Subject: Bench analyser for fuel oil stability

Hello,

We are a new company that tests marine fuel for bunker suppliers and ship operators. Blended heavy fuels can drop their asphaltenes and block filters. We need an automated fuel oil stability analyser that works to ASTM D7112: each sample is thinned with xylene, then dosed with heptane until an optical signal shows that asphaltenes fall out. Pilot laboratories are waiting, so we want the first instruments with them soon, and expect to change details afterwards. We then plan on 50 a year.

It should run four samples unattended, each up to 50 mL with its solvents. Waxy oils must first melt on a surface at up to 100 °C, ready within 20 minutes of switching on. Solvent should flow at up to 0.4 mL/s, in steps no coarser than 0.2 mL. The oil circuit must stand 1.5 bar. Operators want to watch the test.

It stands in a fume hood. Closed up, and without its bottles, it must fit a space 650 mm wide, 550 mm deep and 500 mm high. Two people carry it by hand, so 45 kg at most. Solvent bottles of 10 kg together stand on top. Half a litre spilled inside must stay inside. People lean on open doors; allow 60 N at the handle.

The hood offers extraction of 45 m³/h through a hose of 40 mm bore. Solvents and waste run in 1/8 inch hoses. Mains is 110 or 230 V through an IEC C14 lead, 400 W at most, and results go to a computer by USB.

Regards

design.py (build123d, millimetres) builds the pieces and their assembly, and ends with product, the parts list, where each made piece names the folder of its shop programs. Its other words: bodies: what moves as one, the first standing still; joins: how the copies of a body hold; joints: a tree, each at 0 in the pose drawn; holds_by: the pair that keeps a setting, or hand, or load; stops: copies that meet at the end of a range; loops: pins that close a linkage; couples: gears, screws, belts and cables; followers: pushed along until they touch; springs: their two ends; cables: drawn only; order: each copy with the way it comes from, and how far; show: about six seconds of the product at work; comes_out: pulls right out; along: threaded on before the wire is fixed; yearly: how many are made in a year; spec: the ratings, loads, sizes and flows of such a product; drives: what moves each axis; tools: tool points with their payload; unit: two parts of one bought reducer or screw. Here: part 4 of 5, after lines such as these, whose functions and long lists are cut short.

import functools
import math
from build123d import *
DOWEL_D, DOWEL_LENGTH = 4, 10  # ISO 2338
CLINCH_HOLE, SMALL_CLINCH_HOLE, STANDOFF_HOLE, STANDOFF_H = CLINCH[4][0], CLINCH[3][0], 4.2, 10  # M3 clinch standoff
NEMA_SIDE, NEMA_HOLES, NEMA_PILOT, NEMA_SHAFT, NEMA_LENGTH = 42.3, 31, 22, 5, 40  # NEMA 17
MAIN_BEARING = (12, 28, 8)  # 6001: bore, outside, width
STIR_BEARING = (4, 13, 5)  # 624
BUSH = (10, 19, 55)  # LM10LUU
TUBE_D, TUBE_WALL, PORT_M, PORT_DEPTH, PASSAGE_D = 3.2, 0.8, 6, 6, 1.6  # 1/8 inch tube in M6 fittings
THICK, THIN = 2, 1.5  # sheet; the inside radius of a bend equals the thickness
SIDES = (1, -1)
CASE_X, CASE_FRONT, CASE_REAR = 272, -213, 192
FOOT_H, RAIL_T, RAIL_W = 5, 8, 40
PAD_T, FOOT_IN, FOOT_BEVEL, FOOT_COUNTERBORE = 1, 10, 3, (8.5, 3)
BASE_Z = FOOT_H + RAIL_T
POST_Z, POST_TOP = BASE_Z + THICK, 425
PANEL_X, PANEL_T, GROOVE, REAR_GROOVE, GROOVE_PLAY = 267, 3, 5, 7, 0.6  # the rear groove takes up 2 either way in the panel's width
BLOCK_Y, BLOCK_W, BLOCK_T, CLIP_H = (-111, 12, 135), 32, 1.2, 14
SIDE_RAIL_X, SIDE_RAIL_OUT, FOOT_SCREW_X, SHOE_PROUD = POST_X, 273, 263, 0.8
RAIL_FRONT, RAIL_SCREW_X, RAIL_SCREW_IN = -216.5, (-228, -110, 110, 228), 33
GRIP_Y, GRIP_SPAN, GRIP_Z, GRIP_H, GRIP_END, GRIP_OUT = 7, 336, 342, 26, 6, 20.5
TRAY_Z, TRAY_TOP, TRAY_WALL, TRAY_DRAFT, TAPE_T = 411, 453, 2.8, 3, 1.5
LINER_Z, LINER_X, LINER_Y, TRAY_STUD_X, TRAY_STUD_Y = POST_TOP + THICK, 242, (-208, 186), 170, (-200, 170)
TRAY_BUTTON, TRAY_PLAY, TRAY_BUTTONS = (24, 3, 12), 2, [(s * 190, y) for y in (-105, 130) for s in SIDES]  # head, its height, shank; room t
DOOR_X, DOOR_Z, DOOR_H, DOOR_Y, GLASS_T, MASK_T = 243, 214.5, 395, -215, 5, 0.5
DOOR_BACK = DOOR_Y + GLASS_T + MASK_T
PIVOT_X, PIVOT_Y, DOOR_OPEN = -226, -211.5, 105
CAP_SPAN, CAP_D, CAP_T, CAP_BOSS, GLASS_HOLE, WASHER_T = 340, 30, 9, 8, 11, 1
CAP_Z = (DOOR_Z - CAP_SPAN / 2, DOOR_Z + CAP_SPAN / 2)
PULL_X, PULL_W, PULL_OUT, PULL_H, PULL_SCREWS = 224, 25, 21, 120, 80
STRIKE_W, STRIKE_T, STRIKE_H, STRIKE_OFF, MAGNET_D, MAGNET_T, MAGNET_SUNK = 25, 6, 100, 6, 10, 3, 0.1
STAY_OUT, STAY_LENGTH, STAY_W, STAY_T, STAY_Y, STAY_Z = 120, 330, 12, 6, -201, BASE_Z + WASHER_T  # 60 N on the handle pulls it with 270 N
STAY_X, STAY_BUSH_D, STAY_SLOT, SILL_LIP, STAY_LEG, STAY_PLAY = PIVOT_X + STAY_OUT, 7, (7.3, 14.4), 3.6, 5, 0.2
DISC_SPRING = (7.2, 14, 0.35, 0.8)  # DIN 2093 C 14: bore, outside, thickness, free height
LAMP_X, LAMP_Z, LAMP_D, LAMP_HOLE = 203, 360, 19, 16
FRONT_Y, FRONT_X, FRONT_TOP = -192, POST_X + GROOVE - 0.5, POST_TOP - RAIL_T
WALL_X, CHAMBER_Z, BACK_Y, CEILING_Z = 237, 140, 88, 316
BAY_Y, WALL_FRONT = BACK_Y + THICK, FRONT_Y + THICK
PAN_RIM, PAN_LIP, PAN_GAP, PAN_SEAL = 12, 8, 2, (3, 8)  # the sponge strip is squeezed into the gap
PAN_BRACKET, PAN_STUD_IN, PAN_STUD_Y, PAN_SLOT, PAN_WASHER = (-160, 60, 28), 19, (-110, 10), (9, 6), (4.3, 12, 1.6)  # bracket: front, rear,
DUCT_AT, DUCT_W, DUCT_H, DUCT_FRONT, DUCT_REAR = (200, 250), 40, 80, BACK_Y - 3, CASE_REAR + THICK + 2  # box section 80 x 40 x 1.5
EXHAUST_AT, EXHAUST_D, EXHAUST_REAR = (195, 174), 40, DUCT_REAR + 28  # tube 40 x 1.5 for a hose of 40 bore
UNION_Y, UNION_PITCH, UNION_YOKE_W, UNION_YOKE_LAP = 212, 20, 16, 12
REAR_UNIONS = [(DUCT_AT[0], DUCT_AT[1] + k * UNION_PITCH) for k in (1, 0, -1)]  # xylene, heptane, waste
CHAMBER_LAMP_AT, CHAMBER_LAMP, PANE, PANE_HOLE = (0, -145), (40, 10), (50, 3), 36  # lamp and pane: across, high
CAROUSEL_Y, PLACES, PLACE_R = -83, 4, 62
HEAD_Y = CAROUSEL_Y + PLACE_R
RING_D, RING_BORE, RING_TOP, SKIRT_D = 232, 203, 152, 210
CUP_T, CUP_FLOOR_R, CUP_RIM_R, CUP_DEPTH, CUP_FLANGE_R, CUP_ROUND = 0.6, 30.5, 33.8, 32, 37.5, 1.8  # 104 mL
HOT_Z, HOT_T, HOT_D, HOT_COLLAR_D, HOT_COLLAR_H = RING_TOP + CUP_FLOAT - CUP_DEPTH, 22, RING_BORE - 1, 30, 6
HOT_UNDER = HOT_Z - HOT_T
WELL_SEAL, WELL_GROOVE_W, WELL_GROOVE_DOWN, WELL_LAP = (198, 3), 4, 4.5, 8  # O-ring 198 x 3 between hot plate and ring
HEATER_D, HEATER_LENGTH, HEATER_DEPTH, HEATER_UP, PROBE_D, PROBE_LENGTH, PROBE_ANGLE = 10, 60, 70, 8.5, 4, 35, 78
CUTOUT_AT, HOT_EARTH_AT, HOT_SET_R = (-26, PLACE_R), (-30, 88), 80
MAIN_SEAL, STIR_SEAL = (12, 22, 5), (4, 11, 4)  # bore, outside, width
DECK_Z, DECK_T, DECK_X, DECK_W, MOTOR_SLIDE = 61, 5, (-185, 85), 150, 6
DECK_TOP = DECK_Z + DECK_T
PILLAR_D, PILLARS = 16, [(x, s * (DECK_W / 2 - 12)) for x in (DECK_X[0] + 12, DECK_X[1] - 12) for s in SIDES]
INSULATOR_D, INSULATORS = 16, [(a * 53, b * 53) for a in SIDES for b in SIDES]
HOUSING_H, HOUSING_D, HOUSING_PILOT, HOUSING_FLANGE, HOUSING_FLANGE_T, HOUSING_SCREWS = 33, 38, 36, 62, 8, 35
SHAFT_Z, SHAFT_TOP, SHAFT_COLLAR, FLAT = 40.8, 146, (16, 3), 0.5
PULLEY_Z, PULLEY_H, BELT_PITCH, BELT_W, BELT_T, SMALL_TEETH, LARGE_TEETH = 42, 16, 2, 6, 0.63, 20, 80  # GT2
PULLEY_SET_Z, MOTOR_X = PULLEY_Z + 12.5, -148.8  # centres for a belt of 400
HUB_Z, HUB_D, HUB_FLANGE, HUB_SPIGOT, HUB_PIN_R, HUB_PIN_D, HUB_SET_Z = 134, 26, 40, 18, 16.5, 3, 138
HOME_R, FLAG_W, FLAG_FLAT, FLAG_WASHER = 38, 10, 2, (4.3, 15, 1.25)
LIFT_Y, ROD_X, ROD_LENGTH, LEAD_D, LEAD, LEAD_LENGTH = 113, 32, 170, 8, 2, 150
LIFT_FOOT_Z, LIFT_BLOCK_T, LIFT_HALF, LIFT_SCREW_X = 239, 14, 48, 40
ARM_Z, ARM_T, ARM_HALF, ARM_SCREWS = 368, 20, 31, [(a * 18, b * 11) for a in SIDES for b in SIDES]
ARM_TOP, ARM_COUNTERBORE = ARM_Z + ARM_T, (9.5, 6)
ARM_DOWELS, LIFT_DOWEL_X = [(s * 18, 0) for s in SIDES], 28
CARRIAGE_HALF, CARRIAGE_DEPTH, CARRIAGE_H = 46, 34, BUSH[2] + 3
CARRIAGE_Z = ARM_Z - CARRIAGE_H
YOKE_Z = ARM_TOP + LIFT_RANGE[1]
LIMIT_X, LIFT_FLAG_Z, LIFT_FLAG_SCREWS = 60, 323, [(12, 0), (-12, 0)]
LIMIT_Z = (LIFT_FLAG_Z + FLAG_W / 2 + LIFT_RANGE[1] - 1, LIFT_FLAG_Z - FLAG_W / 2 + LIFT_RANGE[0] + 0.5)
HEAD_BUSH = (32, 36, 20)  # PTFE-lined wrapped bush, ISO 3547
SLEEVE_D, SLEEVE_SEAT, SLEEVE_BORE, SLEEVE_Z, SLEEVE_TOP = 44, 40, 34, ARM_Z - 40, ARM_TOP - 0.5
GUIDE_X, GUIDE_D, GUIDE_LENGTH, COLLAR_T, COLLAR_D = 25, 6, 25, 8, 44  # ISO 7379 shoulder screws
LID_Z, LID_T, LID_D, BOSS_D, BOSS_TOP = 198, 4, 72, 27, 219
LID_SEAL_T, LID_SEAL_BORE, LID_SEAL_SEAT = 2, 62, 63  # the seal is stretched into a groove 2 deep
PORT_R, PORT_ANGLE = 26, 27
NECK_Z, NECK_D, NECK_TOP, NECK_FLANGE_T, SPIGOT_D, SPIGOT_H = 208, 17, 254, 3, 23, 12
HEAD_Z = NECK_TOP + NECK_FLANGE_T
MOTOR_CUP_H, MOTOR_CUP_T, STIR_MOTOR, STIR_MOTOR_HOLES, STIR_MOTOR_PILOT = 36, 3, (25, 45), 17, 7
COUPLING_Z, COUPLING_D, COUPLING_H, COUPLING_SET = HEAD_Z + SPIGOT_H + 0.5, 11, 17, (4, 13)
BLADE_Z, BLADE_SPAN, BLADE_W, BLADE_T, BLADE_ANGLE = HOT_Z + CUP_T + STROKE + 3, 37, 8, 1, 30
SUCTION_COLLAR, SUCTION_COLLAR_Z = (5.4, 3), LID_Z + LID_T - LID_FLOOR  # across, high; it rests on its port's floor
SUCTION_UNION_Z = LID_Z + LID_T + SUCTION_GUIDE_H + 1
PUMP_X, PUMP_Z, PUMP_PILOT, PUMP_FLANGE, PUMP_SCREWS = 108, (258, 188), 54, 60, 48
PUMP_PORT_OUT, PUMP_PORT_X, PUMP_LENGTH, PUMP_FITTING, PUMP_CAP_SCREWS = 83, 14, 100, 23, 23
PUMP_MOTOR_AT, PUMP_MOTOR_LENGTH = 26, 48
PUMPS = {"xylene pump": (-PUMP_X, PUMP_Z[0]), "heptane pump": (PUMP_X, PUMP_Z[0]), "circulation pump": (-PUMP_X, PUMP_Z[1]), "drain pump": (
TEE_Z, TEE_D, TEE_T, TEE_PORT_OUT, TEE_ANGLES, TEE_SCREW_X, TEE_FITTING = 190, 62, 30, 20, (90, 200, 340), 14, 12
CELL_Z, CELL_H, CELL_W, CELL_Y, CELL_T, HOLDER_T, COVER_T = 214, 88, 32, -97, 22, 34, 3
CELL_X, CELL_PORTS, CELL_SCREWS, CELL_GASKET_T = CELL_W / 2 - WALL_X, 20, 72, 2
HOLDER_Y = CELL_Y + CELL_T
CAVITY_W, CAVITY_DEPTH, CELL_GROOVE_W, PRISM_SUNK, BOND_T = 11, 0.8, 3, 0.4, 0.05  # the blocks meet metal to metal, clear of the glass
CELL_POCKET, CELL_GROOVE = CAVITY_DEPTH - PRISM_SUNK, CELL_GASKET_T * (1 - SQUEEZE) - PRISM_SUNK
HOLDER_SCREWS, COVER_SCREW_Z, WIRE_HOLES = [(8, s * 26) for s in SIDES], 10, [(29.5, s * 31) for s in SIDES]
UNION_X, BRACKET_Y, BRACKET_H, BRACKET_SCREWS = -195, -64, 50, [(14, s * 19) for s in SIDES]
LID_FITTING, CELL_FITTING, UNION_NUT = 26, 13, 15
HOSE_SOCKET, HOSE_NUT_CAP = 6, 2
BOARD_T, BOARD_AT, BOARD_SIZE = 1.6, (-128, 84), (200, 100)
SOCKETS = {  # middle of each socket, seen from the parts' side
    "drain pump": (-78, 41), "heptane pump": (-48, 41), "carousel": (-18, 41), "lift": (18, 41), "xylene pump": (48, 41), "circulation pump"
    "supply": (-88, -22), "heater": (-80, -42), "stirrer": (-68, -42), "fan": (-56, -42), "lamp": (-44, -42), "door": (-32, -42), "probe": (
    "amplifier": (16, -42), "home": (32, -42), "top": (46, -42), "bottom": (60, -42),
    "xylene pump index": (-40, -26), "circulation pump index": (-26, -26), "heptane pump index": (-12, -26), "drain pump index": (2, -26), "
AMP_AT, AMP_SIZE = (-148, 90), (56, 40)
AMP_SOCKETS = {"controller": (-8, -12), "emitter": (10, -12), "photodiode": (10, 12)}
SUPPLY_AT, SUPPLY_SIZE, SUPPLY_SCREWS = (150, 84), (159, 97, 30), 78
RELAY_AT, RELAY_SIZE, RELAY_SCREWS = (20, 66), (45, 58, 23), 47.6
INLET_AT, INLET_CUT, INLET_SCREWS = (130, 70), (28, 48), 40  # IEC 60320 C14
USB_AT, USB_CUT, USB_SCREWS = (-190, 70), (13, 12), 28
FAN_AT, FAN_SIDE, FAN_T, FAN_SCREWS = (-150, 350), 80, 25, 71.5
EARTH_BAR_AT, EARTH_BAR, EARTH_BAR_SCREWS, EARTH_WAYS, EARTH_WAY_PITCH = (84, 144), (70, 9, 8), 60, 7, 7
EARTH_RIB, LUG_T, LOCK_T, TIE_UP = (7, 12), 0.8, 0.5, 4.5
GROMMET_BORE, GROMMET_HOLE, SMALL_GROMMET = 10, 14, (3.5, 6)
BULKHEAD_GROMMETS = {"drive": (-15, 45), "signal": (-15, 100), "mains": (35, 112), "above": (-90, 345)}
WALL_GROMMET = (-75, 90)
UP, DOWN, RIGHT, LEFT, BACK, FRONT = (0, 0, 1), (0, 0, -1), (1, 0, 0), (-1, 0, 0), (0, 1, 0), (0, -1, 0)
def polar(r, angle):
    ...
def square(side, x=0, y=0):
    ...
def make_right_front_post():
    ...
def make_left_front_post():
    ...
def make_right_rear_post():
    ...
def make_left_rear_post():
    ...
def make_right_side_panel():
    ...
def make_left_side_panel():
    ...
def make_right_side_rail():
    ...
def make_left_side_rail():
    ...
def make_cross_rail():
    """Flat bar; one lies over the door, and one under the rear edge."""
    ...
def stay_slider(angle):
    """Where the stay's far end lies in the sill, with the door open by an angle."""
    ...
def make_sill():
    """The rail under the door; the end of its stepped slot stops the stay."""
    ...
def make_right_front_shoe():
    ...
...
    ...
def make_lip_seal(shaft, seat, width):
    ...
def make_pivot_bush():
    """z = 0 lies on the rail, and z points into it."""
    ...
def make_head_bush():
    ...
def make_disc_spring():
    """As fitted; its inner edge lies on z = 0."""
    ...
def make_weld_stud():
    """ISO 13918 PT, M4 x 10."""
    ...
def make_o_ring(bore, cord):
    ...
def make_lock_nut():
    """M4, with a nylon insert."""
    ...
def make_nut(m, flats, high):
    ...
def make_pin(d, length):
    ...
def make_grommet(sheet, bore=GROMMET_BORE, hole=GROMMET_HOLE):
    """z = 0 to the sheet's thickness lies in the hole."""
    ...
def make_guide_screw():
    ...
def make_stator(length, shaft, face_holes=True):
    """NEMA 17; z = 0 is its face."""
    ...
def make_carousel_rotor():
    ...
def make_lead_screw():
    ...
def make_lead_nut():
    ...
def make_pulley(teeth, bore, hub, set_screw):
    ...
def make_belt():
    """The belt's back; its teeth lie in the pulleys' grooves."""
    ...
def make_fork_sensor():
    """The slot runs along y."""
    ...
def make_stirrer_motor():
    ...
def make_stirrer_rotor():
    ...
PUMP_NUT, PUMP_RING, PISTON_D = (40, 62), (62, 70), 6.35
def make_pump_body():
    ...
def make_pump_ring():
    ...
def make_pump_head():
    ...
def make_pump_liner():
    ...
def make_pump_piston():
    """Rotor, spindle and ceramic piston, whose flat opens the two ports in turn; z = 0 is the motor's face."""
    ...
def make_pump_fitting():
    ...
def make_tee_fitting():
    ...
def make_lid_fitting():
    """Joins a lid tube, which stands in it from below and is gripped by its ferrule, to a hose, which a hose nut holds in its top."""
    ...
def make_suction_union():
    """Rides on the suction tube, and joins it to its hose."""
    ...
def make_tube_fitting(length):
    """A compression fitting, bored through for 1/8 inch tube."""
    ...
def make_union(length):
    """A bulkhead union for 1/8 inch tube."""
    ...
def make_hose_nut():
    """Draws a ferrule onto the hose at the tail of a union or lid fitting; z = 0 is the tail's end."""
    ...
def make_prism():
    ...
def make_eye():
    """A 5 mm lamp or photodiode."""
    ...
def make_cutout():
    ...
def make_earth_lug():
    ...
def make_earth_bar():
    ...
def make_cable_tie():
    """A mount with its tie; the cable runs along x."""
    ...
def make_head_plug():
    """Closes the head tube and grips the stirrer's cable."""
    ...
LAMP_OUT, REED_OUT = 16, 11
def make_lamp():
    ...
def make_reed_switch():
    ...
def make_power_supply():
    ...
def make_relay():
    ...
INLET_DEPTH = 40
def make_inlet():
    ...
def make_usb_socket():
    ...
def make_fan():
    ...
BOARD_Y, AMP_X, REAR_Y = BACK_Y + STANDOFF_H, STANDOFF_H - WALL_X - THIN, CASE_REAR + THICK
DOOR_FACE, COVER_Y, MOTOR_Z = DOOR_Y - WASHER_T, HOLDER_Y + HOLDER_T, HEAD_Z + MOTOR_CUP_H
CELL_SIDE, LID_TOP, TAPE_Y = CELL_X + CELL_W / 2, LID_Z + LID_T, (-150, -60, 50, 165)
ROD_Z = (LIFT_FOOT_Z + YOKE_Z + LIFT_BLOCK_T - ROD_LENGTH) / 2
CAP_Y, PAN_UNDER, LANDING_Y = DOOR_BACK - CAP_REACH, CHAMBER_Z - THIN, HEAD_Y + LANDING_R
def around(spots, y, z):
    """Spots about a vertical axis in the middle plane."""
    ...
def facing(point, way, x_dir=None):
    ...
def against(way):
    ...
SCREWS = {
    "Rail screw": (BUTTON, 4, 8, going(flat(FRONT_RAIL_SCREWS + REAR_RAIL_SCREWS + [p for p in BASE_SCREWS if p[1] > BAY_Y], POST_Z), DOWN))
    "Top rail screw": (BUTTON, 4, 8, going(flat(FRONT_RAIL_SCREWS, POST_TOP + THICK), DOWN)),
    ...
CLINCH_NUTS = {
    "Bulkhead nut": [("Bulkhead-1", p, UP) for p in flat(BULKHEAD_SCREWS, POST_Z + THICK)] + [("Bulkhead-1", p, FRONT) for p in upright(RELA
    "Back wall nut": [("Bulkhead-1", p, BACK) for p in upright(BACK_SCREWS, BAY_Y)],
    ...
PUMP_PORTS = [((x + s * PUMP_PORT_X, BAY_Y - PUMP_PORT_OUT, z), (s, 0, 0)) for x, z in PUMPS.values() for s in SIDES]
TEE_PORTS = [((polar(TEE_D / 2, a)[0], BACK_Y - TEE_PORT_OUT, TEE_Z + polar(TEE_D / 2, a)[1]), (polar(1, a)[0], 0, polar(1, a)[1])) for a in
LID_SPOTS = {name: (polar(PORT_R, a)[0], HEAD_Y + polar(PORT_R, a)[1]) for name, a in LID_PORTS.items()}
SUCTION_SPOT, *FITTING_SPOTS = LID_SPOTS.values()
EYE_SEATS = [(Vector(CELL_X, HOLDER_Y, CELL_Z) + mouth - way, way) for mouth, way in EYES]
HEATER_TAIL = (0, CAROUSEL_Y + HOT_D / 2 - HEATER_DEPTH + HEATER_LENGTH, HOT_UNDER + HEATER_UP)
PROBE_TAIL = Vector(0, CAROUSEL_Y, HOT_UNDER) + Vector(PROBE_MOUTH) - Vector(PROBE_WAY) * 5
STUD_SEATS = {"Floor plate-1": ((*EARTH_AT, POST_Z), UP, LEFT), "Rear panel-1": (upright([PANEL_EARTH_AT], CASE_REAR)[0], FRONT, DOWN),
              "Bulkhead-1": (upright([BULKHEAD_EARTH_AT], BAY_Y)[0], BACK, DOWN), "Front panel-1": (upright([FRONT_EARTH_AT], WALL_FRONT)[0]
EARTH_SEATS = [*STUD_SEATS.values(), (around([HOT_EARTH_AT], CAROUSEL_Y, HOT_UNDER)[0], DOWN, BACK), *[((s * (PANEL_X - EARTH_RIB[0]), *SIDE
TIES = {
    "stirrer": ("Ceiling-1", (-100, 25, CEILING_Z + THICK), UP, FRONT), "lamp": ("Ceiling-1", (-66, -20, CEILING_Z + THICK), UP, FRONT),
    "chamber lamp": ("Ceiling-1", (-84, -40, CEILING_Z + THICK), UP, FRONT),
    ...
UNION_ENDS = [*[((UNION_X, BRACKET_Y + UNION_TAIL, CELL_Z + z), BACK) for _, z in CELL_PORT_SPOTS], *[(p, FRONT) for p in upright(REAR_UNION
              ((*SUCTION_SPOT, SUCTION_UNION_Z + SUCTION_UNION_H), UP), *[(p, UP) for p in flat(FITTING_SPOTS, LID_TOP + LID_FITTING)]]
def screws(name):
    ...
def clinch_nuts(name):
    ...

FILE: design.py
def on_pumps(part, behind=0):
    return [Location((x, BAY_Y + behind, z), (90, 0, 0)) * part for x, z in PUMPS.values()]


def on_carousel(z, turn=0):
    return Location((0, CAROUSEL_Y, z), (0, 0, turn))


def on_lift(z, x=0):
    return Location((x, LIFT_Y, z))


def on_head(z, turn=0):
    return Location((0, HEAD_Y, z), (0, 0, turn))


def on_back(spot, y):
    """Facing the rear, upright."""
    return facing((spot[0], y, spot[1]), BACK, LEFT)


if __name__ == "__main__":
    cross_rail, foot, top_clip, side_handle, tape = make_cross_rail(), make_foot(), make_top_clip(), make_side_handle(), make_tray_tape()
    hinge_cap, cap_washer, hinge_leaf, stay_bush, foot_pad = make_hinge_cap(), make_cap_washer(), make_hinge_leaf(), make_stay_bush(), make_foot_pad()
    pillar, insulator, cup, stop_collar, spring = make_deck_pillar(), make_insulator(), make_cup(), make_stop_collar(), make_head_spring()
    guide_screw, dosing_tube, cell_tube, earth_lug = make_guide_screw(), make_dosing_tube(), make_cell_tube(), make_earth_lug()
    corner_foot, tray_button, pan_bracket, weld_stud, pivot_bush, edge_pad = make_corner_foot(), make_tray_button(), make_pan_bracket(), make_weld_stud(), make_pivot_bush(), make_edge_pad()
    main_bearings, leaves = (DECK_Z, DECK_Z + HOUSING_H - MAIN_BEARING[2]), [Location((PIVOT_X, PIVOT_Y, z), (0, turn, 0)) for z, turn in zip(CAP_Z, (180, 0))]
    stay_ends = [((STAY_X, STAY_Y, STAY_Z + STAY_T), UP), ((stay_slider(0), STAY_Y, STAY_Z), DOWN)]
    assembly = Compound(children=[
        Location((0, 0, BASE_Z)) * make_floor_plate(),  # Floor plate-1
        Location((0, 0, POST_TOP)) * make_top_plate(),  # Top plate-1
        Location((0, RAIL_FRONT, FOOT_H)) * make_sill(),  # Sill-1
        Location((0, CASE_REAR, FOOT_H), (0, 0, 180)) * cross_rail,  # Cross rail-1
        Location((0, RAIL_FRONT, FRONT_TOP)) * cross_rail,  # Cross rail-2
        Location((0, 0, FOOT_H)) * make_right_side_rail(),  # Right side rail-1
        Location((0, 0, FOOT_H)) * make_left_side_rail(),  # Left side rail-1
        *[Location((s * FOOT_SCREW_X, y, 0), (0, 0, 90 - 90 * s)) * foot for s in SIDES for y in BLOCK_Y],  # Foot
        *[Location((s * FOOT_SCREW_X, y, 0), (0, 0, 90 - 90 * s)) * foot_pad for s in SIDES for y in BLOCK_Y],  # Foot pad
        Location((0, 0, FOOT_H)) * make_right_front_shoe(),  # Right front shoe-1
        Location((0, 0, FOOT_H)) * make_left_front_shoe(),  # Left front shoe-1
        Location((0, 0, FOOT_H)) * make_right_rear_shoe(),  # Right rear shoe-1
        Location((0, 0, FOOT_H)) * make_left_rear_shoe(),  # Left rear shoe-1
        *[Location(p) * corner_foot for p in flat(POST_PORTS, PAD_T)],  # Corner foot
        *[Location(p) * make_corner_pad() for p in flat(POST_PORTS)],  # Corner pad
        Location((0, 0, POST_Z)) * make_right_front_post(),  # Right front post-1
        Location((0, 0, POST_Z)) * make_left_front_post(),  # Left front post-1
        Location((0, 0, POST_Z)) * make_right_rear_post(),  # Right rear post-1
        Location((0, 0, POST_Z)) * make_left_rear_post(),  # Left rear post-1
        Location((PANEL_X, 0, POST_Z)) * make_right_side_panel(),  # Right side panel-1
        Location((-PANEL_X, 0, POST_Z)) * make_left_side_panel(),  # Left side panel-1
        *[Location((s * PANEL_X, y, POST_TOP), (0, 0, 90 - 90 * s)) * top_clip for s in SIDES for y in BLOCK_Y],  # Top clip
        *[Location((s * CASE_X, GRIP_Y, GRIP_Z), (0, 0, 90 - 90 * s)) * side_handle for s in SIDES],  # Side handle
        Location((0, 0, LINER_Z)) * make_tray_liner(),  # Tray liner-1
        *[facing(p, DOWN) * make_pin(4, 18) for p in flat(FRONT_STUDS, LINER_Z + THIN)],  # Front tray stud
        *[facing(p, DOWN) * make_pin(4, 10) for p in flat(REAR_STUDS, LINER_Z + THIN)],  # Rear tray stud
        *[facing(p, DOWN) * make_lock_nut() for p in flat(FRONT_STUDS, FRONT_TOP) + flat(REAR_STUDS, POST_TOP)],  # Tray nut
        *[Location((0, y, LINER_Z + THIN)) * tape for y in TAPE_Y],  # Tray tape
        Location((0, 0, TRAY_Z)) * make_tray(),  # Tray-1
        *[Location(p) * tray_button for p in flat(TRAY_BUTTONS, LINER_Z)],  # Tray button
        Location((0, FRONT_Y, 0)) * make_front_panel(),  # Front panel-1
        Location((0, CASE_REAR, 0)) * make_rear_panel(),  # Rear panel-1
        Location((0, FRONT_Y, 0)) * make_service_cover(),  # Service cover-1
        facing(upright([CATCH_AT], FRONT_Y)[0], FRONT) * make_door_post(),  # Door post-1
        facing((LAMP_X, FRONT_Y, LAMP_Z), FRONT) * make_lamp(),  # Lamp-1
        facing((LAMP_X, FRONT_Y - LAMP_OUT + 3, LAMP_Z), FRONT) * make_pin(14, 3),  # Lamp lens-1
        facing((LAMP_X, WALL_FRONT, LAMP_Z), BACK) * make_nut(LAMP_HOLE, 19, 3),  # Lamp nut-1
        facing(upright([REED_AT], FRONT_Y)[0], FRONT) * make_reed_switch(),  # Door switch-1
        facing(upright([REED_AT], WALL_FRONT)[0], BACK) * make_nut(8, 13, 4),  # Door switch nut-1
        *[facing((PIVOT_X, PIVOT_Y, z), way) * pivot_bush for z, way in ((BASE_Z, DOWN), (FRONT_TOP, UP))],  # Pivot bush

        Location((0, DOOR_Y, DOOR_Z)) * make_door_glass(),  # Door glass-1
        Location((0, DOOR_Y + GLASS_T, DOOR_Z)) * make_door_mask(),  # Door mask-1
        *[facing((PIVOT_X, CAP_Y, z), FRONT) * hinge_cap for z in CAP_Z],  # Hinge cap
        *[facing((PIVOT_X, DOOR_Y, z), FRONT) * cap_washer for z in CAP_Z],  # Cap washer
        *[facing((PIVOT_X, DOOR_Y, z), BACK) * make_ring(CAP_BOSS + 0.2, GLASS_HOLE - 0.2, GLASS_T) for z in CAP_Z],  # Cap sleeve
        *[place * hinge_leaf for place in leaves],  # Hinge leaf
        *[place * edge_pad for place in leaves],  # Edge pad
        Location((PULL_X, DOOR_FACE, DOOR_Z)) * make_door_handle(),  # Door handle-1
        Location((PULL_X, DOOR_FACE, DOOR_Z)) * make_handle_gasket(),  # Handle gasket-1
        Location((PULL_X, DOOR_BACK, DOOR_Z)) * make_strike(),  # Strike-1
        *[facing(p, BACK) * make_pin(MAGNET_D, MAGNET_T) for p in upright([CATCH_AT], CATCH_TIP - MAGNET_T - MAGNET_SUNK) + upright([REED_AT], DOOR_BACK)],  # Magnet
        Location((STAY_X, STAY_Y, STAY_BRACKET_Z)) * make_stay_bracket(),  # Stay bracket-1
        Location((STAY_X, STAY_Y, STAY_Z)) * make_stay(),  # Stay-1
        *[facing(*seat) * stay_bush for seat in stay_ends],  # Stay bush
        *[facing(*seat) * make_ring(STAY_BUSH_D + 0.2, STAY_W, WASHER_T) for seat in stay_ends],  # Stay washer
        facing((stay_slider(0), STAY_Y, BASE_Z - SILL_LIP), DOWN) * make_ring(*DISC_SPRING[:2], WASHER_T),  # Friction washer-1
        Location((stay_slider(0), STAY_Y, STAY_Z - STAY_BUSH_H)) * make_disc_spring(),  # Stay spring-1

        Location((0, BACK_Y, 0)) * make_bulkhead(),  # Bulkhead-1
        Location(*upright([DUCT_AT], DUCT_FRONT)) * make_hose_duct(),  # Hose duct-1
        Location(*upright([DUCT_AT], UNION_Y)) * make_union_yoke(),  # Union yoke-1
        facing(*upright([EXHAUST_AT], DUCT_FRONT), BACK) * make_exhaust_tube(),  # Exhaust tube-1
        Location((WALL_X, 0, 0)) * make_right_wall(),  # Right wall-1
        Location((-WALL_X, 0, 0)) * make_left_wall(),  # Left wall-1
        Location((0, 0, CHAMBER_Z)) * make_chamber_floor(),  # Chamber floor-1
        Location((0, 0, CHAMBER_Z + PAN_RIM - PAN_SEAL[1])) * make_pan_seal(),  # Pan seal-1
        Location((0, 0, CHAMBER_Z)) * make_front_seal(),  # Front seal-1
        *[Location((s * WALL_X, PAN_MIDDLE, PAN_UNDER), (0, 0, 90 - 90 * s)) * pan_bracket for s in SIDES],  # Pan bracket
        *[facing(p, DOWN) * weld_stud for p in flat(PAN_STUDS, PAN_UNDER)],  # Pan stud
        *[facing(p, DOWN) * make_ring(*PAN_WASHER) for p in flat(PAN_STUDS, PAN_UNDER - THIN)],  # Pan washer
        *[facing(p, DOWN) * make_lock_nut() for p in flat(PAN_STUDS, PAN_UNDER - THIN - PAN_WASHER[2])],  # Pan nut
        Location((0, 0, CEILING_Z)) * make_ceiling(),  # Ceiling-1
        Location((*CHAMBER_LAMP_AT, CEILING_Z + THICK)) * make_pin(*PANE),  # Lamp pane-1
        Location((*CHAMBER_LAMP_AT, CEILING_Z + THICK + PANE[1])) * make_pin(*CHAMBER_LAMP),  # Chamber lamp-1
        *[facing(p, BACK) * make_grommet(THICK) for p in upright(BULKHEAD_GROMMETS.values(), BACK_Y)],  # Grommet
        *[facing(*seat) * make_cable_tie() for _, *seat in TIES.values()],  # Cable tie
        facing((-WALL_X, *WALL_GROMMET), LEFT) * make_grommet(THIN),  # Wall grommet-1
        *[facing((-WALL_X, HOLDER_Y + y, CELL_Z + z), LEFT) * make_grommet(THIN, *SMALL_GROMMET) for y, z in WIRE_HOLES],  # Detector grommet

        on_carousel(DECK_Z) * make_deck(),  # Deck-1
        *[Location(p) * pillar for p in around(PILLARS, CAROUSEL_Y, POST_Z)],  # Deck pillar
        *[Location(p) * insulator for p in around(INSULATORS, CAROUSEL_Y, DECK_TOP)],  # Insulator
        on_carousel(DECK_Z) * make_bearing_housing(),  # Bearing housing-1
        *[on_carousel(z) * make_ring(17.7, *MAIN_BEARING[1:]) for z in main_bearings],  # Carousel bearing outer
        *[on_carousel(z) * make_ring(MAIN_BEARING[0], 17.1, MAIN_BEARING[2]) for z in main_bearings],  # Carousel bearing inner
        on_carousel(SHAFT_Z) * make_carousel_shaft(),  # Carousel shaft-1
        on_carousel(PULLEY_Z + PULLEY_H) * make_bearing_spacer(),  # Bearing spacer-1
        on_carousel(DECK_Z + MAIN_BEARING[2]) * make_bearing_sleeve(),  # Bearing sleeve-1
        on_carousel(PULLEY_Z) * make_pulley(LARGE_TEETH, MAIN_BEARING[0], 24, 4),  # Large pulley-1
        Location((MOTOR_X, CAROUSEL_Y, PULLEY_Z)) * make_pulley(SMALL_TEETH, NEMA_SHAFT, 16, 3),  # Small pulley-1
        on_carousel(PULLEY_Z + 1.5) * make_belt(),  # Belt-1
        facing((MOTOR_X, CAROUSEL_Y, DECK_TOP), DOWN, LEFT) * make_stator(NEMA_LENGTH, NEMA_SHAFT),  # Carousel motor-1
        facing((MOTOR_X, CAROUSEL_Y, DECK_TOP), DOWN, RIGHT) * make_carousel_rotor(),  # Carousel rotor-1
        on_carousel(PULLEY_Z) * make_home_flag(),  # Home flag-1
        on_carousel(PULLEY_Z - THIN - FLAG_WASHER[2]) * make_ring(*FLAG_WASHER),  # Home flag washer-1
        Location((HOME_R, CAROUSEL_Y, POST_Z)) * make_fork_sensor(),  # Home sensor-1

        on_carousel(HOT_UNDER) * make_hot_plate(),  # Hot plate-1
        on_carousel(HOT_Z + HOT_COLLAR_H - MAIN_SEAL[2]) * make_lip_seal(*MAIN_SEAL),  # Carousel seal-1
        facing(HEATER_TAIL, FRONT) * make_pin(HEATER_D - 0.04, HEATER_LENGTH),  # Heater-1
        facing(PROBE_TAIL, PROBE_WAY) * make_pin(PROBE_D, PROBE_LENGTH + 5),  # Temperature probe-1
        facing(around([CUTOUT_AT], CAROUSEL_Y, HOT_UNDER)[0], DOWN, RIGHT) * make_cutout(),  # Thermal cut-out-1
        on_carousel(HOT_Z - WELL_GROOVE_DOWN) * make_o_ring(*WELL_SEAL),  # Well seal-1
        on_carousel(CHAMBER_Z) * make_well_ring(),  # Well ring-1
        on_carousel(CHAMBER_Z) * make_ring_gasket(),  # Ring gasket-1
        on_carousel(HUB_Z) * make_hub(),  # Hub-1
        Location(around([polar(HUB_PIN_R, 45)], CAROUSEL_Y, DISC_Z - 4.5)[0]) * make_pin(HUB_PIN_D, 8),  # Hub pin-1
        on_carousel(DISC_Z) * make_carousel_disc(),  # Carousel disc-1
        on_carousel(RING_TOP) * make_knob(),  # Knob-1
        *[Location(p) * cup for p in around(PLACE_SPOTS, CAROUSEL_Y, HOT_Z + CUP_T)],  # Cup

        on_lift(LIFT_FOOT_Z) * make_lift_foot(),  # Lift foot-1
        *[facing(p, BACK) * make_pin(DOWEL_D, DOWEL_LENGTH) for p in upright(LIFT_DOWELS, BACK_Y)],  # Lift dowel
        on_lift(YOKE_Z) * make_lift_yoke(),  # Lift yoke-1
        *[on_lift(ROD_Z, x) * make_pin(BUSH[0] - 0.01, ROD_LENGTH) for x, _ in RODS],  # Guide rod
        *[on_lift(LIFT_FOOT_Z + LIFT_BLOCK_T, x) * stop_collar for x, _ in RODS],  # Stop collar
        on_lift(LIFT_FOOT_Z) * make_stator(NEMA_LENGTH, LEAD_D),  # Lift motor-1
        on_lift(LIFT_FOOT_Z) * make_lead_screw(),  # Lead screw-1
        on_lift(ARM_Z) * make_lead_nut(),  # Lead nut-1
        on_lift(CARRIAGE_Z) * make_carriage(),  # Carriage-1
        *[on_lift(ARM_Z - BUSH[2], x) * make_ring(BUSH[0] + 0.03, *BUSH[1:]) for x, _ in RODS],  # Ball bush
        on_lift(ARM_Z) * make_lift_arm(),  # Lift arm-1
        on_head(SLEEVE_Z) * make_head_sleeve(),  # Head sleeve-1
        *[on_head(z) * make_head_bush() for z in (SLEEVE_Z, SLEEVE_TOP - HEAD_BUSH[2])],  # Head bush
        *[Location(p) * make_pin(DOWEL_D, DOWEL_LENGTH) for p in around(ARM_DOWELS, LIFT_Y, ARM_Z - DOWEL_LENGTH / 2)],  # Arm dowel
        Location((0, LANDING_Y, ARM_TOP)) * make_fork_sensor(),  # Landing sensor-1
        Location((0, LIFT_Y + CARRIAGE_DEPTH / 2, LIFT_FLAG_Z)) * make_lift_flag(),  # Lift flag-1
        *[on_back((LIMIT_X, z), BAY_Y) * make_fork_sensor() for z in LIMIT_Z],  # Limit sensor
        *[Location((s * GUIDE_X, HEAD_Y, ARM_TOP)) * guide_screw for s in SIDES],  # Guide screw
        *[Location((s * GUIDE_X, HEAD_Y, ARM_TOP + COLLAR_T)) * spring for s in SIDES],  # Head spring

        on_head(ARM_TOP) * make_head_collar(),  # Head collar-1
        on_head(HEAD_Z) * make_head_tube(),  # Head tube-1
        on_head(HEAD_Z + HEAD_H) * make_head_plug(),  # Head plug-1
        on_head(HEAD_Z) * make_motor_cup(),  # Motor cup-1
        on_head(NECK_Z) * make_neck(),  # Neck-1
        on_head(LID_Z) * make_lid(),  # Lid-1
        on_head(LID_Z - LID_SEAL_T) * make_lid_seal(),  # Lid seal-1
        on_head(NECK_Z - STIR_SEAL[2] - 0.5) * make_lip_seal(*STIR_SEAL),  # Stirrer seal-1
        *[on_head(z) * make_ring(7.4, *STIR_BEARING[1:]) for z in STIR_BEARING_Z],  # Stirrer bearing outer
        *[on_head(z) * make_ring(STIR_BEARING[0], 6.9, STIR_BEARING[2]) for z in STIR_BEARING_Z],  # Stirrer bearing inner
        on_head(MOTOR_Z) * make_stirrer_motor(),  # Stirrer motor-1
        on_head(MOTOR_Z) * make_stirrer_rotor(),  # Stirrer rotor-1
        on_head(COUPLING_Z) * make_coupling(),  # Coupling-1
        on_head(BLADE_Z) * make_stirrer_shaft(),  # Stirrer shaft-1
        on_head(BLADE_Z, PORT_ANGLE) * make_propeller(),  # Propeller-1
        on_head(BLADE_Z + BLADE_T) * make_propeller_hub(),  # Propeller hub-1
        *[Location(p) * make_lid_fitting() for p in flat(FITTING_SPOTS, LID_TOP)],  # Lid fitting
        Location((*SUCTION_SPOT, LID_Z)) * make_suction_tube(),  # Suction tube-1
        Location((*SUCTION_SPOT, SUCTION_COLLAR_Z)) * make_suction_collar(),  # Suction collar-1
        Location((*SUCTION_SPOT, SUCTION_SPRING_Z)) * make_suction_spring(),  # Suction spring-1
        Location((*SUCTION_SPOT, LID_TOP)) * make_suction_guide(),  # Suction guide-1
        Location((*SUCTION_SPOT, SUCTION_UNION_Z)) * make_suction_union(),  # Suction union-1
        Location((*LID_SPOTS["return"], LID_Z), (0, 0, LID_PORTS["return"])) * make_return_tube(),  # Return tube-1
        *[Location((*LID_SPOTS[name], LID_Z)) * dosing_tube for name in ("xylene", "heptane")],  # Dosing tube

        *on_pumps(make_pump_body()),  # Pump body
        *on_pumps(make_pump_ring()),  # Pump ring
        *on_pumps(make_pump_head()),  # Pump head
        *on_pumps(make_pump_liner()),  # Pump liner
        *on_pumps(make_stator(PUMP_MOTOR_LENGTH, PISTON_D, False), PUMP_MOTOR_AT),  # Pump motor
        *on_pumps(make_pump_piston(), PUMP_MOTOR_AT),  # Pump piston
        *[facing(p, way) * make_pump_fitting() for p, way in PUMP_PORTS],  # Pump fitting
        Location((0, BACK_Y, TEE_Z), (90, 0, 0)) * make_tee_block(),  # Tee block-1
        *[facing(p, way) * make_tee_fitting() for p, way in TEE_PORTS],  # Tee fitting

        Location((CELL_X, CELL_Y, CELL_Z)) * make_cell_block(),  # Cell block-1
        Location((CELL_X, HOLDER_Y + (PRISM_SUNK - CELL_GROOVE) / 2, CELL_Z)) * make_cell_gasket(),  # Cell gasket-1
        Location((CELL_X, HOLDER_Y, CELL_Z)) * make_prism_holder(),  # Prism holder-1
        Location((CELL_X, HOLDER_Y + PRISM_SUNK, CELL_Z)) * make_prism(),  # Prism-1
        facing(*EYE_SEATS[0]) * make_eye(),  # Photodiode-1
        facing(*EYE_SEATS[1]) * make_eye(),  # Emitter-1
        Location((CELL_X, COVER_Y, CELL_Z)) * make_holder_cover(),  # Holder cover-1
        Location((CELL_SIDE, BRACKET_Y, CELL_Z)) * make_union_bracket(),  # Union bracket-1
        *[facing((CELL_X, CELL_Y, CELL_Z + z), FRONT) * make_ring(5.3, 10, 1) for _, z in CELL_SCREW_SPOTS],  # Cell washer
        *[facing((CELL_X, CELL_Y, CELL_Z + z), FRONT) * make_tube_fitting(CELL_FITTING) for _, z in CELL_PORT_SPOTS],  # Cell fitting
        *[facing((UNION_X, BRACKET_Y, CELL_Z + z), FRONT, UP) * make_union(UNION_NUT) for _, z in CELL_PORT_SPOTS],  # Cell union
        *[facing((UNION_X, BRACKET_Y + THIN, CELL_Z + z), BACK, UP) * make_nut(PORT_M, 10, 3.2) for _, z in CELL_PORT_SPOTS],  # Cell union nut
        *[Location((CELL_X, CELL_Y, CELL_Z + z)) * cell_tube for _, z in CELL_PORT_SPOTS],  # Cell tube

        on_back(BOARD_AT, BOARD_Y) * make_controller_board(),  # Controller board-1
        facing((AMP_X, *AMP_AT), RIGHT, BACK) * make_amplifier_board(),  # Amplifier board-1
        *[facing(p, BACK) * make_ring(3, STANDOFF_HOLE, STANDOFF_H) for p in upright(BOARD_SCREWS, BACK_Y)],  # Controller standoff
        *[facing((-WALL_X - THIN, y, z), RIGHT) * make_ring(3, STANDOFF_HOLE, STANDOFF_H) for y, z in AMP_SCREWS],  # Amplifier standoff
        on_back(SUPPLY_AT, BAY_Y) * make_power_supply(),  # Power supply-1
        on_back(RELAY_AT, BAY_Y) * make_relay(),  # Heater relay-1
        on_back(INLET_AT, REAR_Y) * make_inlet(),  # Mains inlet-1
        on_back(USB_AT, CASE_REAR) * make_usb_socket(),  # USB socket-1
        on_back(FAN_AT, CASE_REAR - FAN_T) * make_fan(),  # Fan-1
        *[facing(p, FRONT) * make_lock_nut() for p in upright(square(FAN_SCREWS, *FAN_AT), CASE_REAR - FAN_T)],  # Fan nut
        *[on_back(p, UNION_Y) * make_union(UNION_NUT) for p in REAR_UNIONS],  # Rear union
        *[facing(p, FRONT) * make_nut(PORT_M, 10, 3.2) for p in upright(REAR_UNIONS, UNION_Y - THIN)],  # Rear union nut
        *[facing(p, way, RIGHT) * make_hose_nut() for p, way in UNION_ENDS],  # Hose nut
        Location((*EARTH_BAR_AT, POST_Z)) * make_earth_bar(),  # Earth bar-1
        *[facing(Vector(p) - Vector(way) * THICK, way) * make_pin(4, 10) for p, way, _ in STUD_SEATS.values()],  # Earth stud
        *[facing(*seat) * earth_lug for seat in EARTH_SEATS],  # Earth lug
        *[facing(Vector(p) + Vector(way) * LUG_T, way) * make_ring(4.3, 8, LOCK_T) for p, way, _ in EARTH_SEATS],  # Earth washer
        *[facing(Vector(p) + Vector(way) * (LUG_T + LOCK_T), way) * make_nut(4, 7, 3.2) for p, way, _ in STUD_SEATS.values()],  # Earth nut

        *clinch_nuts("Bulkhead nut"),  # Bulkhead nut
        *clinch_nuts("Back wall nut"),  # Back wall nut
        *clinch_nuts("Right wall nut"),  # Right wall nut
        *clinch_nuts("Left wall nut"),  # Left wall nut
        *clinch_nuts("Home sensor nut"),  # Home sensor nut
        *clinch_nuts("Earth bar nut"),  # Earth bar nut
        *clinch_nuts("Service cover nut"),  # Service cover nut
        *clinch_nuts("Limit sensor nut"),  # Limit sensor nut
        *clinch_nuts("Inlet nut"),  # Inlet nut
        *clinch_nuts("Ceiling nut"),  # Ceiling nut
        *clinch_nuts("Chamber floor nut"),  # Chamber floor nut
        *screws("Rail screw"),  # Rail screw
        *screws("Top rail screw"),  # Top rail screw
        *screws("Foot screw"),  # Foot screw
        *screws("Shoe screw"),  # Shoe screw
        *screws("Top screw"),  # Top screw
        *screws("Front handle screw"),  # Front handle screw
        *screws("Rear handle screw"),  # Rear handle screw
        *screws("Rear panel screw"),  # Rear panel screw
        *screws("Front panel screw"),  # Front panel screw
        *screws("Door post screw"),  # Door post screw
        *screws("Service cover screw"),  # Service cover screw
        *screws("Stay screw"),  # Stay screw
        *screws("Hinge screw"),  # Hinge screw
        *screws("Door handle screw"),  # Door handle screw
        *screws("Bulkhead screw"),  # Bulkhead screw
        *screws("Wall foot screw"),  # Wall foot screw
        *screws("Wall screw"),  # Wall screw
        *screws("Back wall screw"),  # Back wall screw
        *screws("Ceiling screw"),  # Ceiling screw
        *screws("Chamber floor screw"),  # Chamber floor screw
        *screws("Pillar screw"),  # Pillar screw
        *screws("Deck screw"),  # Deck screw
        *screws("Hot plate screw"),  # Hot plate screw
        *screws("Housing screw"),  # Housing screw
        *screws("Carousel motor screw"),  # Carousel motor screw
        *screws("Large pulley set screw"),  # Large pulley set screw
        *screws("Small pulley set screw"),  # Small pulley set screw
        *screws("Home flag screw"),  # Home flag screw
        *screws("Home sensor screw"),  # Home sensor screw
        *screws("Ring screw"),  # Ring screw
        *screws("Hub set screw"),  # Hub set screw
        *screws("Knob screw"),  # Knob screw
        *screws("Heater set screw"),  # Heater set screw
        *screws("Probe set screw"),  # Probe set screw
        *screws("Panel earth screw"),  # Panel earth screw
        *screws("Earth bar screw"),  # Earth bar screw
        *screws("Earth screw"),  # Earth screw
        *screws("Lift screw"),  # Lift screw
        *screws("Rod set screw"),  # Rod set screw
        *screws("Stop collar screw"),  # Stop collar screw
        *screws("Lift motor screw"),  # Lift motor screw
        *screws("Lead nut screw"),  # Lead nut screw
        *screws("Arm screw"),  # Arm screw
        *screws("Lift flag screw"),  # Lift flag screw
        *screws("Limit sensor screw"),  # Limit sensor screw
        *screws("Landing sensor screw"),  # Landing sensor screw
        *screws("Collar set screw"),  # Collar set screw
        *screws("Head screw"),  # Head screw
        *screws("Stirrer motor screw"),  # Stirrer motor screw
        *screws("Coupling set screw"),  # Coupling set screw
        *screws("Lid set screw"),  # Lid set screw
        *screws("Propeller set screw"),  # Propeller set screw
        *screws("Pump screw"),  # Pump screw
        *screws("Pump cap screw"),  # Pump cap screw
        *screws("Tee screw"),  # Tee screw
        *screws("Cell screw"),  # Cell screw
        *screws("Detector screw"),  # Detector screw
        *screws("Cover screw"),  # Cover screw
        *screws("Bracket screw"),  # Bracket screw
        *screws("Controller screw"),  # Controller screw
        *screws("Amplifier screw"),  # Amplifier screw
        *screws("Supply screw"),  # Supply screw
        *screws("Relay screw"),  # Relay screw
        *screws("Inlet screw"),  # Inlet screw
        *screws("USB screw"),  # USB screw
        *screws("Fan screw"),  # Fan screw
    ])


# ---------------------------------------------------------------- tubes and wires
def lead(d, finish, *corners):
    """A cable or hose through its corners, each rounded to four diameters; a fourth entry names a moving body."""
    points, bodies = [Vector(*c[:3]) for c in corners], [c[3] if len(c) > 3 else "frame" for c in corners]
    legs = [b - a for a, b in zip(points, points[1:])]
    through = [(bodies[0], points[0], legs[0])]
    for k in range(1, len(legs)):
        before, after = legs[k - 1], legs[k]
        room = min(before.length * (0.95 if k == 1 else 0.48), after.length * (0.95 if k == len(legs) - 1 else 0.48))
        back = min(room, max(4 * d * math.tan(math.radians(before.get_angle(after)) / 2), 2 * d))
        through += [(bodies[k], points[k] - before.normalized() * back, before), (bodies[k], points[k] + after.normalized() * back, after)]
    through.append((bodies[-1], points[-1], legs[-1]))
    return {"d": d, "finish": finish, "through": [[body, list(p), list(way.normalized())] for body, p, way in through]}


def hose(*points):
    """PTFE tube, curving freely through (body, point, direction)."""
    return {"d": TUBE_D, "finish": "#d5d5d0 plastic", "through": [[body, list(p), list(Vector(way).normalized())] for body, p, way in points]}


def socket(name, y):
    """From a socket of the controller straight back to the lane at y."""
    x, z = BOARD_AT[0] - SOCKETS[name][0], BOARD_AT[1] + SOCKETS[name][1]
    return [(x, BOARD_Y + BOARD_T, z), (x, y, z)]


def amp_socket(name):
    y, z = AMP_AT[0] + AMP_SOCKETS[name][0], AMP_AT[1] + AMP_SOCKETS[name][1]
    return [(AMP_LANE, y, z), (AMP_X + BOARD_T, y, z)]


def tied(name, run=25):
    """Straight through a cable tie."""
    _, seat, up, way = TIES[name]
    return [tuple(Vector(seat) + Vector(up) * TIE_UP + Vector(way) * s * run) for s in (-1, 1)]


def grommet(name, y0, y1, dx=0, dz=0):
    x, z = BULKHEAD_GROMMETS[name]
    return [(x + dx, y0, z + dz), (x + dx, y1, z + dz)]


def hose_end(mouth, way, depth, flow, body="frame"):
    """Straight between a fitting's mouth and the floor of its socket; flow: 1 out of the fitting, -1 into it."""
    return [(body, Vector(mouth) - Vector(way) * d, Vector(way) * flow) for d in (depth, 0)[::flow]]


def pump_port(name, side, flow):
    x, z = PUMPS[name]
    return hose_end((x + side * (PUMP_PORT_X + PUMP_FITTING), BAY_Y - PUMP_PORT_OUT, z), (side, 0, 0), PUMP_FITTING / 2, flow)


def tee_port(k, flow):
    p, way = TEE_PORTS[k]
    return hose_end(Vector(p) + Vector(way) * TEE_FITTING, way, TEE_FITTING / 2, flow)


def union_port(k, flow, body="frame"):
    p, way = UNION_ENDS[k]
    return hose_end(Vector(p) + Vector(way) * HOSE_NUT_CAP, way, HOSE_NUT_CAP + HOSE_SOCKET, flow, body)


def cell_port(side, flow):
    return union_port(SIDES.index(side), flow)


def rear_port(k, flow):
    """With the hose's way through the duct."""
    at_union, in_duct = union_port(len(CELL_PORT_SPOTS) + k, flow), [("frame", upright(REAR_UNIONS, BAY_Y)[k], (0, -flow, 0))]
    return at_union + in_duct if flow > 0 else in_duct + at_union


def lid_port(name, flow):
    return union_port(list(LID_PORTS).index(name) - len(LID_PORTS), flow, "suction tube" if name == "suction" else "head")


HOSES = [
    hose(*rear_port(0, 1), ("frame", (175, 68, 276), (-1, 0, 0.15)), ("frame", (PUMP_X, 70, 280), LEFT), ("frame", (-PUMP_X, 70, 280), LEFT), ("frame", (-182, 35, 268), (0, -3, -1)),
         *pump_port("xylene pump", -1, -1)),
    hose(*rear_port(1, 1), ("frame", (190, 36, 254), (-1, -3, 0.2)), *pump_port("heptane pump", 1, -1)),
    hose(*pump_port("xylene pump", 1, 1), ("frame", (-56, 12, 280), UP), ("frame", (-42, 6, 300), (1, -0.6, 0)), ("head", (-26, -6, 262), DOWN), *lid_port("xylene", -1)),
    hose(*pump_port("heptane pump", -1, 1), ("frame", (56, 0, 280), (0, -0.4, 1)), ("frame", (44, -22, 300), (-1, -1, 0)), ("head", (26, -35, 262), DOWN), *lid_port("heptane", -1)),
    hose(*lid_port("suction", 1), ("suction tube", (26, -4, 266), UP), ("frame", (22, 35, 292), (-0.3, 1, 0)), ("frame", (2, 66, 258), DOWN), *tee_port(0, -1)),
    hose(*tee_port(1, 1), ("frame", (-55, 48, 174), FRONT), ("frame", (-54, 24, 183), (0, -1, 0.3)), *pump_port("circulation pump", 1, -1)),
    hose(*tee_port(2, 1), ("frame", (55, 48, 174), FRONT), ("frame", (54, 24, 183), (0, -1, 0.3)), *pump_port("drain pump", -1, -1)),
    hose(*pump_port("circulation pump", -1, 1), ("frame", (-182, -8, 200), (-1, -1.2, 0.3)), *cell_port(-1, -1)),
    hose(*cell_port(1, 1), ("frame", (-199, -26, 250), UP), ("frame", (-198, -52, 282), (0.3, -1, 0)), ("frame", (-180, -72, 264), (1, -0.2, -1.1)), ("frame", (-105, -70, 234), RIGHT),
         ("frame", (-57, -64, 264), (0.3, 0.15, 1)), ("frame", (-40, -50, 287), (1, 1, 0)), ("head", (-26, -35, 258), DOWN), *lid_port("return", -1)),
    hose(*pump_port("drain pump", 1, 1), ("frame", (190, 36, 208), (1, 3, 1.6)), *rear_port(2, -1)),
]

BLACK, RED, BROWN, BLUE, EARTH = "black rubber", "red plastic", "brown plastic", "blue plastic", "#9ab020 plastic"
PUMP_SOCKET_Y, PUMP_SOCKET_UP = BAY_Y + PUMP_MOTOR_AT + PUMP_MOTOR_LENGTH - 2, NEMA_SIDE / 2 + 2.5
STRIP_X, STRIP_Y, INLET_Y = SUPPLY_AT[0] - SUPPLY_SIZE[0] / 2 + 7, BAY_Y + SUPPLY_SIZE[2] - 12, REAR_Y - INLET_DEPTH
RELAY_Y, LUG_TAILS = BAY_Y + RELAY_SIZE[2], [tuple(Vector(p) + Vector(up) * 2 + Vector(way) * 14) for p, up, way in EARTH_SEATS]
CUTOUT_Y, CUTOUT_Z, AMP_LANE, WALL_LANE, FLOOR_LANE = CAROUSEL_Y + CUTOUT_AT[1], HOT_UNDER - 10.4, AMP_X + BOARD_T + 13, -WALL_X - 15, POST_Z + 7


def pump_wires(name, lane, index_lane):
    (x, z), side = PUMPS[name], math.copysign(1, PUMPS[name][0])
    out, index_out = x + side * (42 + (z > TEE_Z) * 8), socket(name + " index", index_lane)
    return [lead(3.5, BLACK, *socket(name, lane), (x + side * 30, lane, 150), (x + side * 30, lane, z + PUMP_SOCKET_UP), (x, lane, z + PUMP_SOCKET_UP), (x, PUMP_SOCKET_Y, z + PUMP_SOCKET_UP)),
            lead(3, BLACK, *index_out, (index_out[1][0], index_lane, 140), (out, index_lane, 140), (out, index_lane, z - 24), (out, BAY_Y + 16, z - 24), (x + side * 6, BAY_Y + 16, z - 24))]


def terminal(k, y):
    """The power supply's strip, from below: live, neutral, earth, minus, plus."""
    z = SUPPLY_AT[1] - 28 + 15 * k
    return [(STRIP_X, y, z), (STRIP_X, STRIP_Y, z)]


def inlet(dx, dz, y):
    return [(INLET_AT[0] + dx, INLET_Y, INLET_AT[1] + dz), (INLET_AT[0] + dx, y, INLET_AT[1] + dz)]


def relay(dx, dz, y):
    return [(RELAY_AT[0] + dx, y, RELAY_AT[1] + dz), (RELAY_AT[0] + dx, RELAY_Y, RELAY_AT[1] + dz)]


def earth_way(k, z):
    """Up out of the earth bar."""
    x = EARTH_BAR_AT[0] + (k - (EARTH_WAYS - 1) / 2) * EARTH_WAY_PITCH
    return [(x, EARTH_BAR_AT[1], POST_Z + EARTH_BAR[2] - 4), (x, EARTH_BAR_AT[1], z)]


def up_into(lug, z=FLOOR_LANE):
    return [(*LUG_TAILS[lug][:2], z), LUG_TAILS[lug]]


def detector_lead(name, hole, shift):
    """Out through the left wall, down behind it, and in again under the chamber floor."""
    (y, z), (low_y, low_z) = (HOLDER_Y + hole[0], CELL_Z + hole[1]), (WALL_GROMMET[0] - shift, WALL_GROMMET[1] + shift)
    return lead(3, BLACK, (CELL_X - EYE_ASIDE, y, z), (WALL_LANE, y, z), (WALL_LANE, low_y, z - 40), (WALL_LANE, low_y, low_z), (AMP_LANE, low_y, low_z), *amp_socket(name))


WIRES = [
    lead(2.5, BROWN, *inlet(-8, -14, 138), *terminal(0, 138)),
    lead(2.5, BLUE, *inlet(-8, 0, 134), *terminal(1, 134)),
    lead(2.5, EARTH, *inlet(8, -14, 136), (INLET_AT[0] + 8, 136, LUG_TAILS[0][2] + 1), LUG_TAILS[0]),
    lead(2.5, EARTH, *earth_way(0, 40), (20, *tied("left earth")[0][1:]), (-225, *tied("left earth")[1][1:]), *up_into(6)),
    lead(2.5, EARTH, *earth_way(1, 40), (LUG_TAILS[2][0], 116, 26), *up_into(2, 26)),
    lead(2.5, EARTH, *earth_way(2, 100), *grommet("mains", 132, 66, -2.2, -2.2), (LUG_TAILS[4][0], 50, LUG_TAILS[4][2]), LUG_TAILS[4]),
    lead(2.5, EARTH, *earth_way(3, 104), *grommet("mains", 128, 66, 2.2, -2.2), *tied("front earth", 80), *up_into(3, POST_Z + TIE_UP)),
    lead(2.5, EARTH, *earth_way(4, 60), *terminal(2, 130)),
    lead(2.5, EARTH, *earth_way(5, 40), (170, 172, 28), *up_into(1, 50)),
    lead(2.5, EARTH, *earth_way(6, 40), (150, 127, FLOOR_LANE), *up_into(5)),
    lead(2.5, BROWN, *inlet(8, 14, 140), *relay(14, 20, 140)),
    lead(2.5, BROWN, *relay(-14, 20, 134)[::-1], *grommet("mains", 134, 70, -2.2, 2.2), (CUTOUT_AT[0] + 12, 40, CUTOUT_Z), (CUTOUT_AT[0], 14, CUTOUT_Z), (CUTOUT_AT[0], CUTOUT_Y + 14, CUTOUT_Z)),

    lead(2.5, BROWN, (CUTOUT_AT[0], CUTOUT_Y - 14, CUTOUT_Z), (CUTOUT_AT[0], CUTOUT_Y - 27, CUTOUT_Z), (-2, CUTOUT_Y - 27, CUTOUT_Z - 3), (-2, 44, CUTOUT_Z - 3), (-2, 44, HEATER_TAIL[2]), (-2, *HEATER_TAIL[1:])),
    lead(2.5, BLUE, *inlet(-8, 14, 130), (INLET_AT[0] - 8, 130, 140), (BULKHEAD_GROMMETS["mains"][0] + 2.2, 130, 140), *grommet("mains", 130, 72, 2.2, 2.2), (2, 50, HEATER_TAIL[2]), (2, *HEATER_TAIL[1:])),
    lead(2.5, BLACK, *terminal(3, 150)[::-1], (BOARD_AT[0] - SOCKETS["supply"][0], 150, 80), *[(x, y, z + 2) for x, y, z in socket("supply", 150)[::-1]][1:]),
    lead(2.5, RED, *terminal(4, 156)[::-1], *[(x, y, z - 2) for x, y, z in socket("supply", 156)[::-1]]),
    lead(3, BLACK, *socket("heater", 132), *relay(-14, -20, 132)),
    lead(3.5, BLACK, *socket("carousel", 162), *grommet("drive", 162, 50), (MOTOR_X, 20, 60), (MOTOR_X, 0, DECK_TOP + NEMA_LENGTH - 6), (MOTOR_X, CAROUSEL_Y + NEMA_SIDE / 2 + 5, DECK_TOP + NEMA_LENGTH - 6)),
    lead(3.5, BLACK, *socket("lift", 168), (0, 168, 150), (0, 168, LIFT_FOOT_Z - NEMA_LENGTH + 6), (0, LIFT_Y + NEMA_SIDE / 2 + 5, LIFT_FOOT_Z - NEMA_LENGTH + 6)),
    *pump_wires("xylene pump", 184, 140), *pump_wires("circulation pump", 178, 134), *pump_wires("heptane pump", 184, 146), *pump_wires("drain pump", 178, 128),
    lead(3, BLACK, *socket("home", 124), *grommet("signal", 124, 60, 2, -2), *tied("home", 32), (HOME_R, CAROUSEL_Y + 22, POST_Z + 2), (HOME_R, CAROUSEL_Y + 3.2, POST_Z + 2)),
    lead(3, BLACK, *socket("probe", 128), *grommet("signal", 128, 70, 2, 2), tuple(PROBE_TAIL - Vector(PROBE_WAY) * 22), tuple(PROBE_TAIL)),
    lead(3, BLACK, *socket("door", 136), *grommet("signal", 136, 64, -2, -2), *tied("door", 70), (REED_AT[0], -145, REED_AT[1]), (REED_AT[0], FRONT_Y + 18, REED_AT[1])),
    lead(3, BLACK, *socket("amplifier", 144), *grommet("signal", 144, 64, -2, 2), *tied("amplifier", 45), (AMP_LANE, -90, 66), *amp_socket("controller")),
    detector_lead("photodiode", WIRE_HOLES[0], 1.6), detector_lead("emitter", WIRE_HOLES[1], -1.6),
    *[lead(3, BLACK, *socket(name, lane), (socket(name, lane)[1][0], lane, 146), (LIMIT_X + dx, lane, 146), (LIMIT_X + dx, lane, z + 18), (LIMIT_X + dx, BAY_Y + 3, z + 18), (LIMIT_X + 5, BAY_Y + 2, z + 3.2))
      for name, lane, dx, z in (("top", 152, 11, LIMIT_Z[0]), ("bottom", 158, 8, LIMIT_Z[1]))],
    lead(3, BLACK, *socket("fan", 172), (-72, 172, 345 - 45), (-100, 176, 330), (FAN_AT[0] + FAN_SIDE / 2, 176, 330)),
    lead(3, BLACK, *socket("lamp", 166), (-68, 166, 80), (-68, 166, 310), *grommet("above", 166, 60, 2, -1.3), *tied("lamp", 40), (-40, *tied("lamp, front")[0][1:]), (LAMP_X, *tied("lamp, front")[1][1:]),
         (LAMP_X, -140, LAMP_Z), (LAMP_X, FRONT_Y + 22, LAMP_Z)),
    lead(3, BLACK, *socket("chamber lamp", 176), (-62, 176, 80), (-62, 176, 312), *grommet("above", 176, 50, -2, 2.2), *tied("chamber lamp", 30),
         *[(x, CHAMBER_LAMP_AT[1], CEILING_Z + THICK + PANE[1] + CHAMBER_LAMP[1] / 2) for x in (-84, CHAMBER_LAMP_AT[0] - CHAMBER_LAMP[0] / 2)]),
    lead(3, BLACK, *socket("stirrer", 160), (-60, 160, 310), *grommet("above", 160, 72, -2, -1.3), *tied("stirrer"), (-120, -40, 370), (-70, 20, 411),
         (-22, 2, 411, "head"), (0, HEAD_Y, 411, "head"), (0, HEAD_Y, MOTOR_Z + STIR_MOTOR[1], "head")),
    lead(3, BLACK, *socket("landing", 148), (-54, 148, 100), (-54, 148, 320), *grommet("above", 148, 40, 2, 2.2), (-90, 40, 400), (-50, 70, 400),
         *[(*p, "carriage") for p in (tied("landing", 38)[0], tied("landing", 6)[1], (0, LANDING_Y + 3.2, ARM_TOP + 2))]),
    lead(4, BLACK, (BOARD_AT[0] - BOARD_SIZE[0] / 2, BOARD_Y + 4, BOARD_AT[1] + SOCKETS["usb"][1]), (-250, BOARD_Y + 4, BOARD_AT[1] + SOCKETS["usb"][1]), (-250, 140, USB_AT[1]), (USB_AT[0], 140, USB_AT[1]), (USB_AT[0], CASE_REAR - 24, USB_AT[1])),
]


# ---------------------------------------------------------------- product
def copies(name, count=None):
    count = count or len(SCREWS[name][3] if name in SCREWS else CLINCH_NUTS[name])
    return [f"{name}-{k + 1}" for k in range(count)]


def made(name, material, finish, **more):
    return {name: {"folder": name.lower().replace(" ", "_"), "material": material, "finish": finish, **more}}


def bought(name, what, finish=None, grams=None, material=None, **more):
    given = {"finish": finish, "grams": grams, "material": material}
    return {name: {"bought": what, **{k: v for k, v in given.items() if v}, **more}}


def put(names, way, travel):
    return {"put": [names] if isinstance(names, str) else names, "from": list(way), "travel": travel}


def group(name, first, *steps):
    return {"group": name, "steps": [{"put": [first] if isinstance(first, str) else first}, *steps]}


def screw_in(name, *which):
    """One step for the screws that go the same way; which: their numbers, if not all."""
    _, _, length, seats = SCREWS[name]
    chosen = [(f"{name}-{k + 1}", way) for k, (_, way) in enumerate(seats) if not which or k + 1 in which]
    return [put([c for c, w in chosen if w == way], against(way), length + 8) for way in dict.fromkeys(w for _, w in chosen)]


def clinch_in(name):
    seats = CLINCH_NUTS[name]
    return [put([c for c, (_, _, w) in zip(copies(name), seats) if w == way], way, 10) for way in dict.fromkeys(w for _, _, w in seats)]


def earth_stud(k):
    way = EARTH_SEATS[k - 1][1]
    return [put(f"Earth stud-{k}", against(way), 15), *earth_lug_on(k), put(f"Earth nut-{k}", way, 15)]


def earth_lug_on(k):
    return [put(f"Earth {part}-{k}", EARTH_SEATS[k - 1][1], 12) for part in ("lug", "washer")]


def ties_on(host):
    return [put(f"Cable tie-{k + 1}", up, 10) for k, (piece, _, up, _) in enumerate(TIES.values()) if piece == host]


def both_sides(name, travel):
    return [put(f"Right {name}-1", RIGHT, travel), put(f"Left {name}-1", LEFT, travel)]
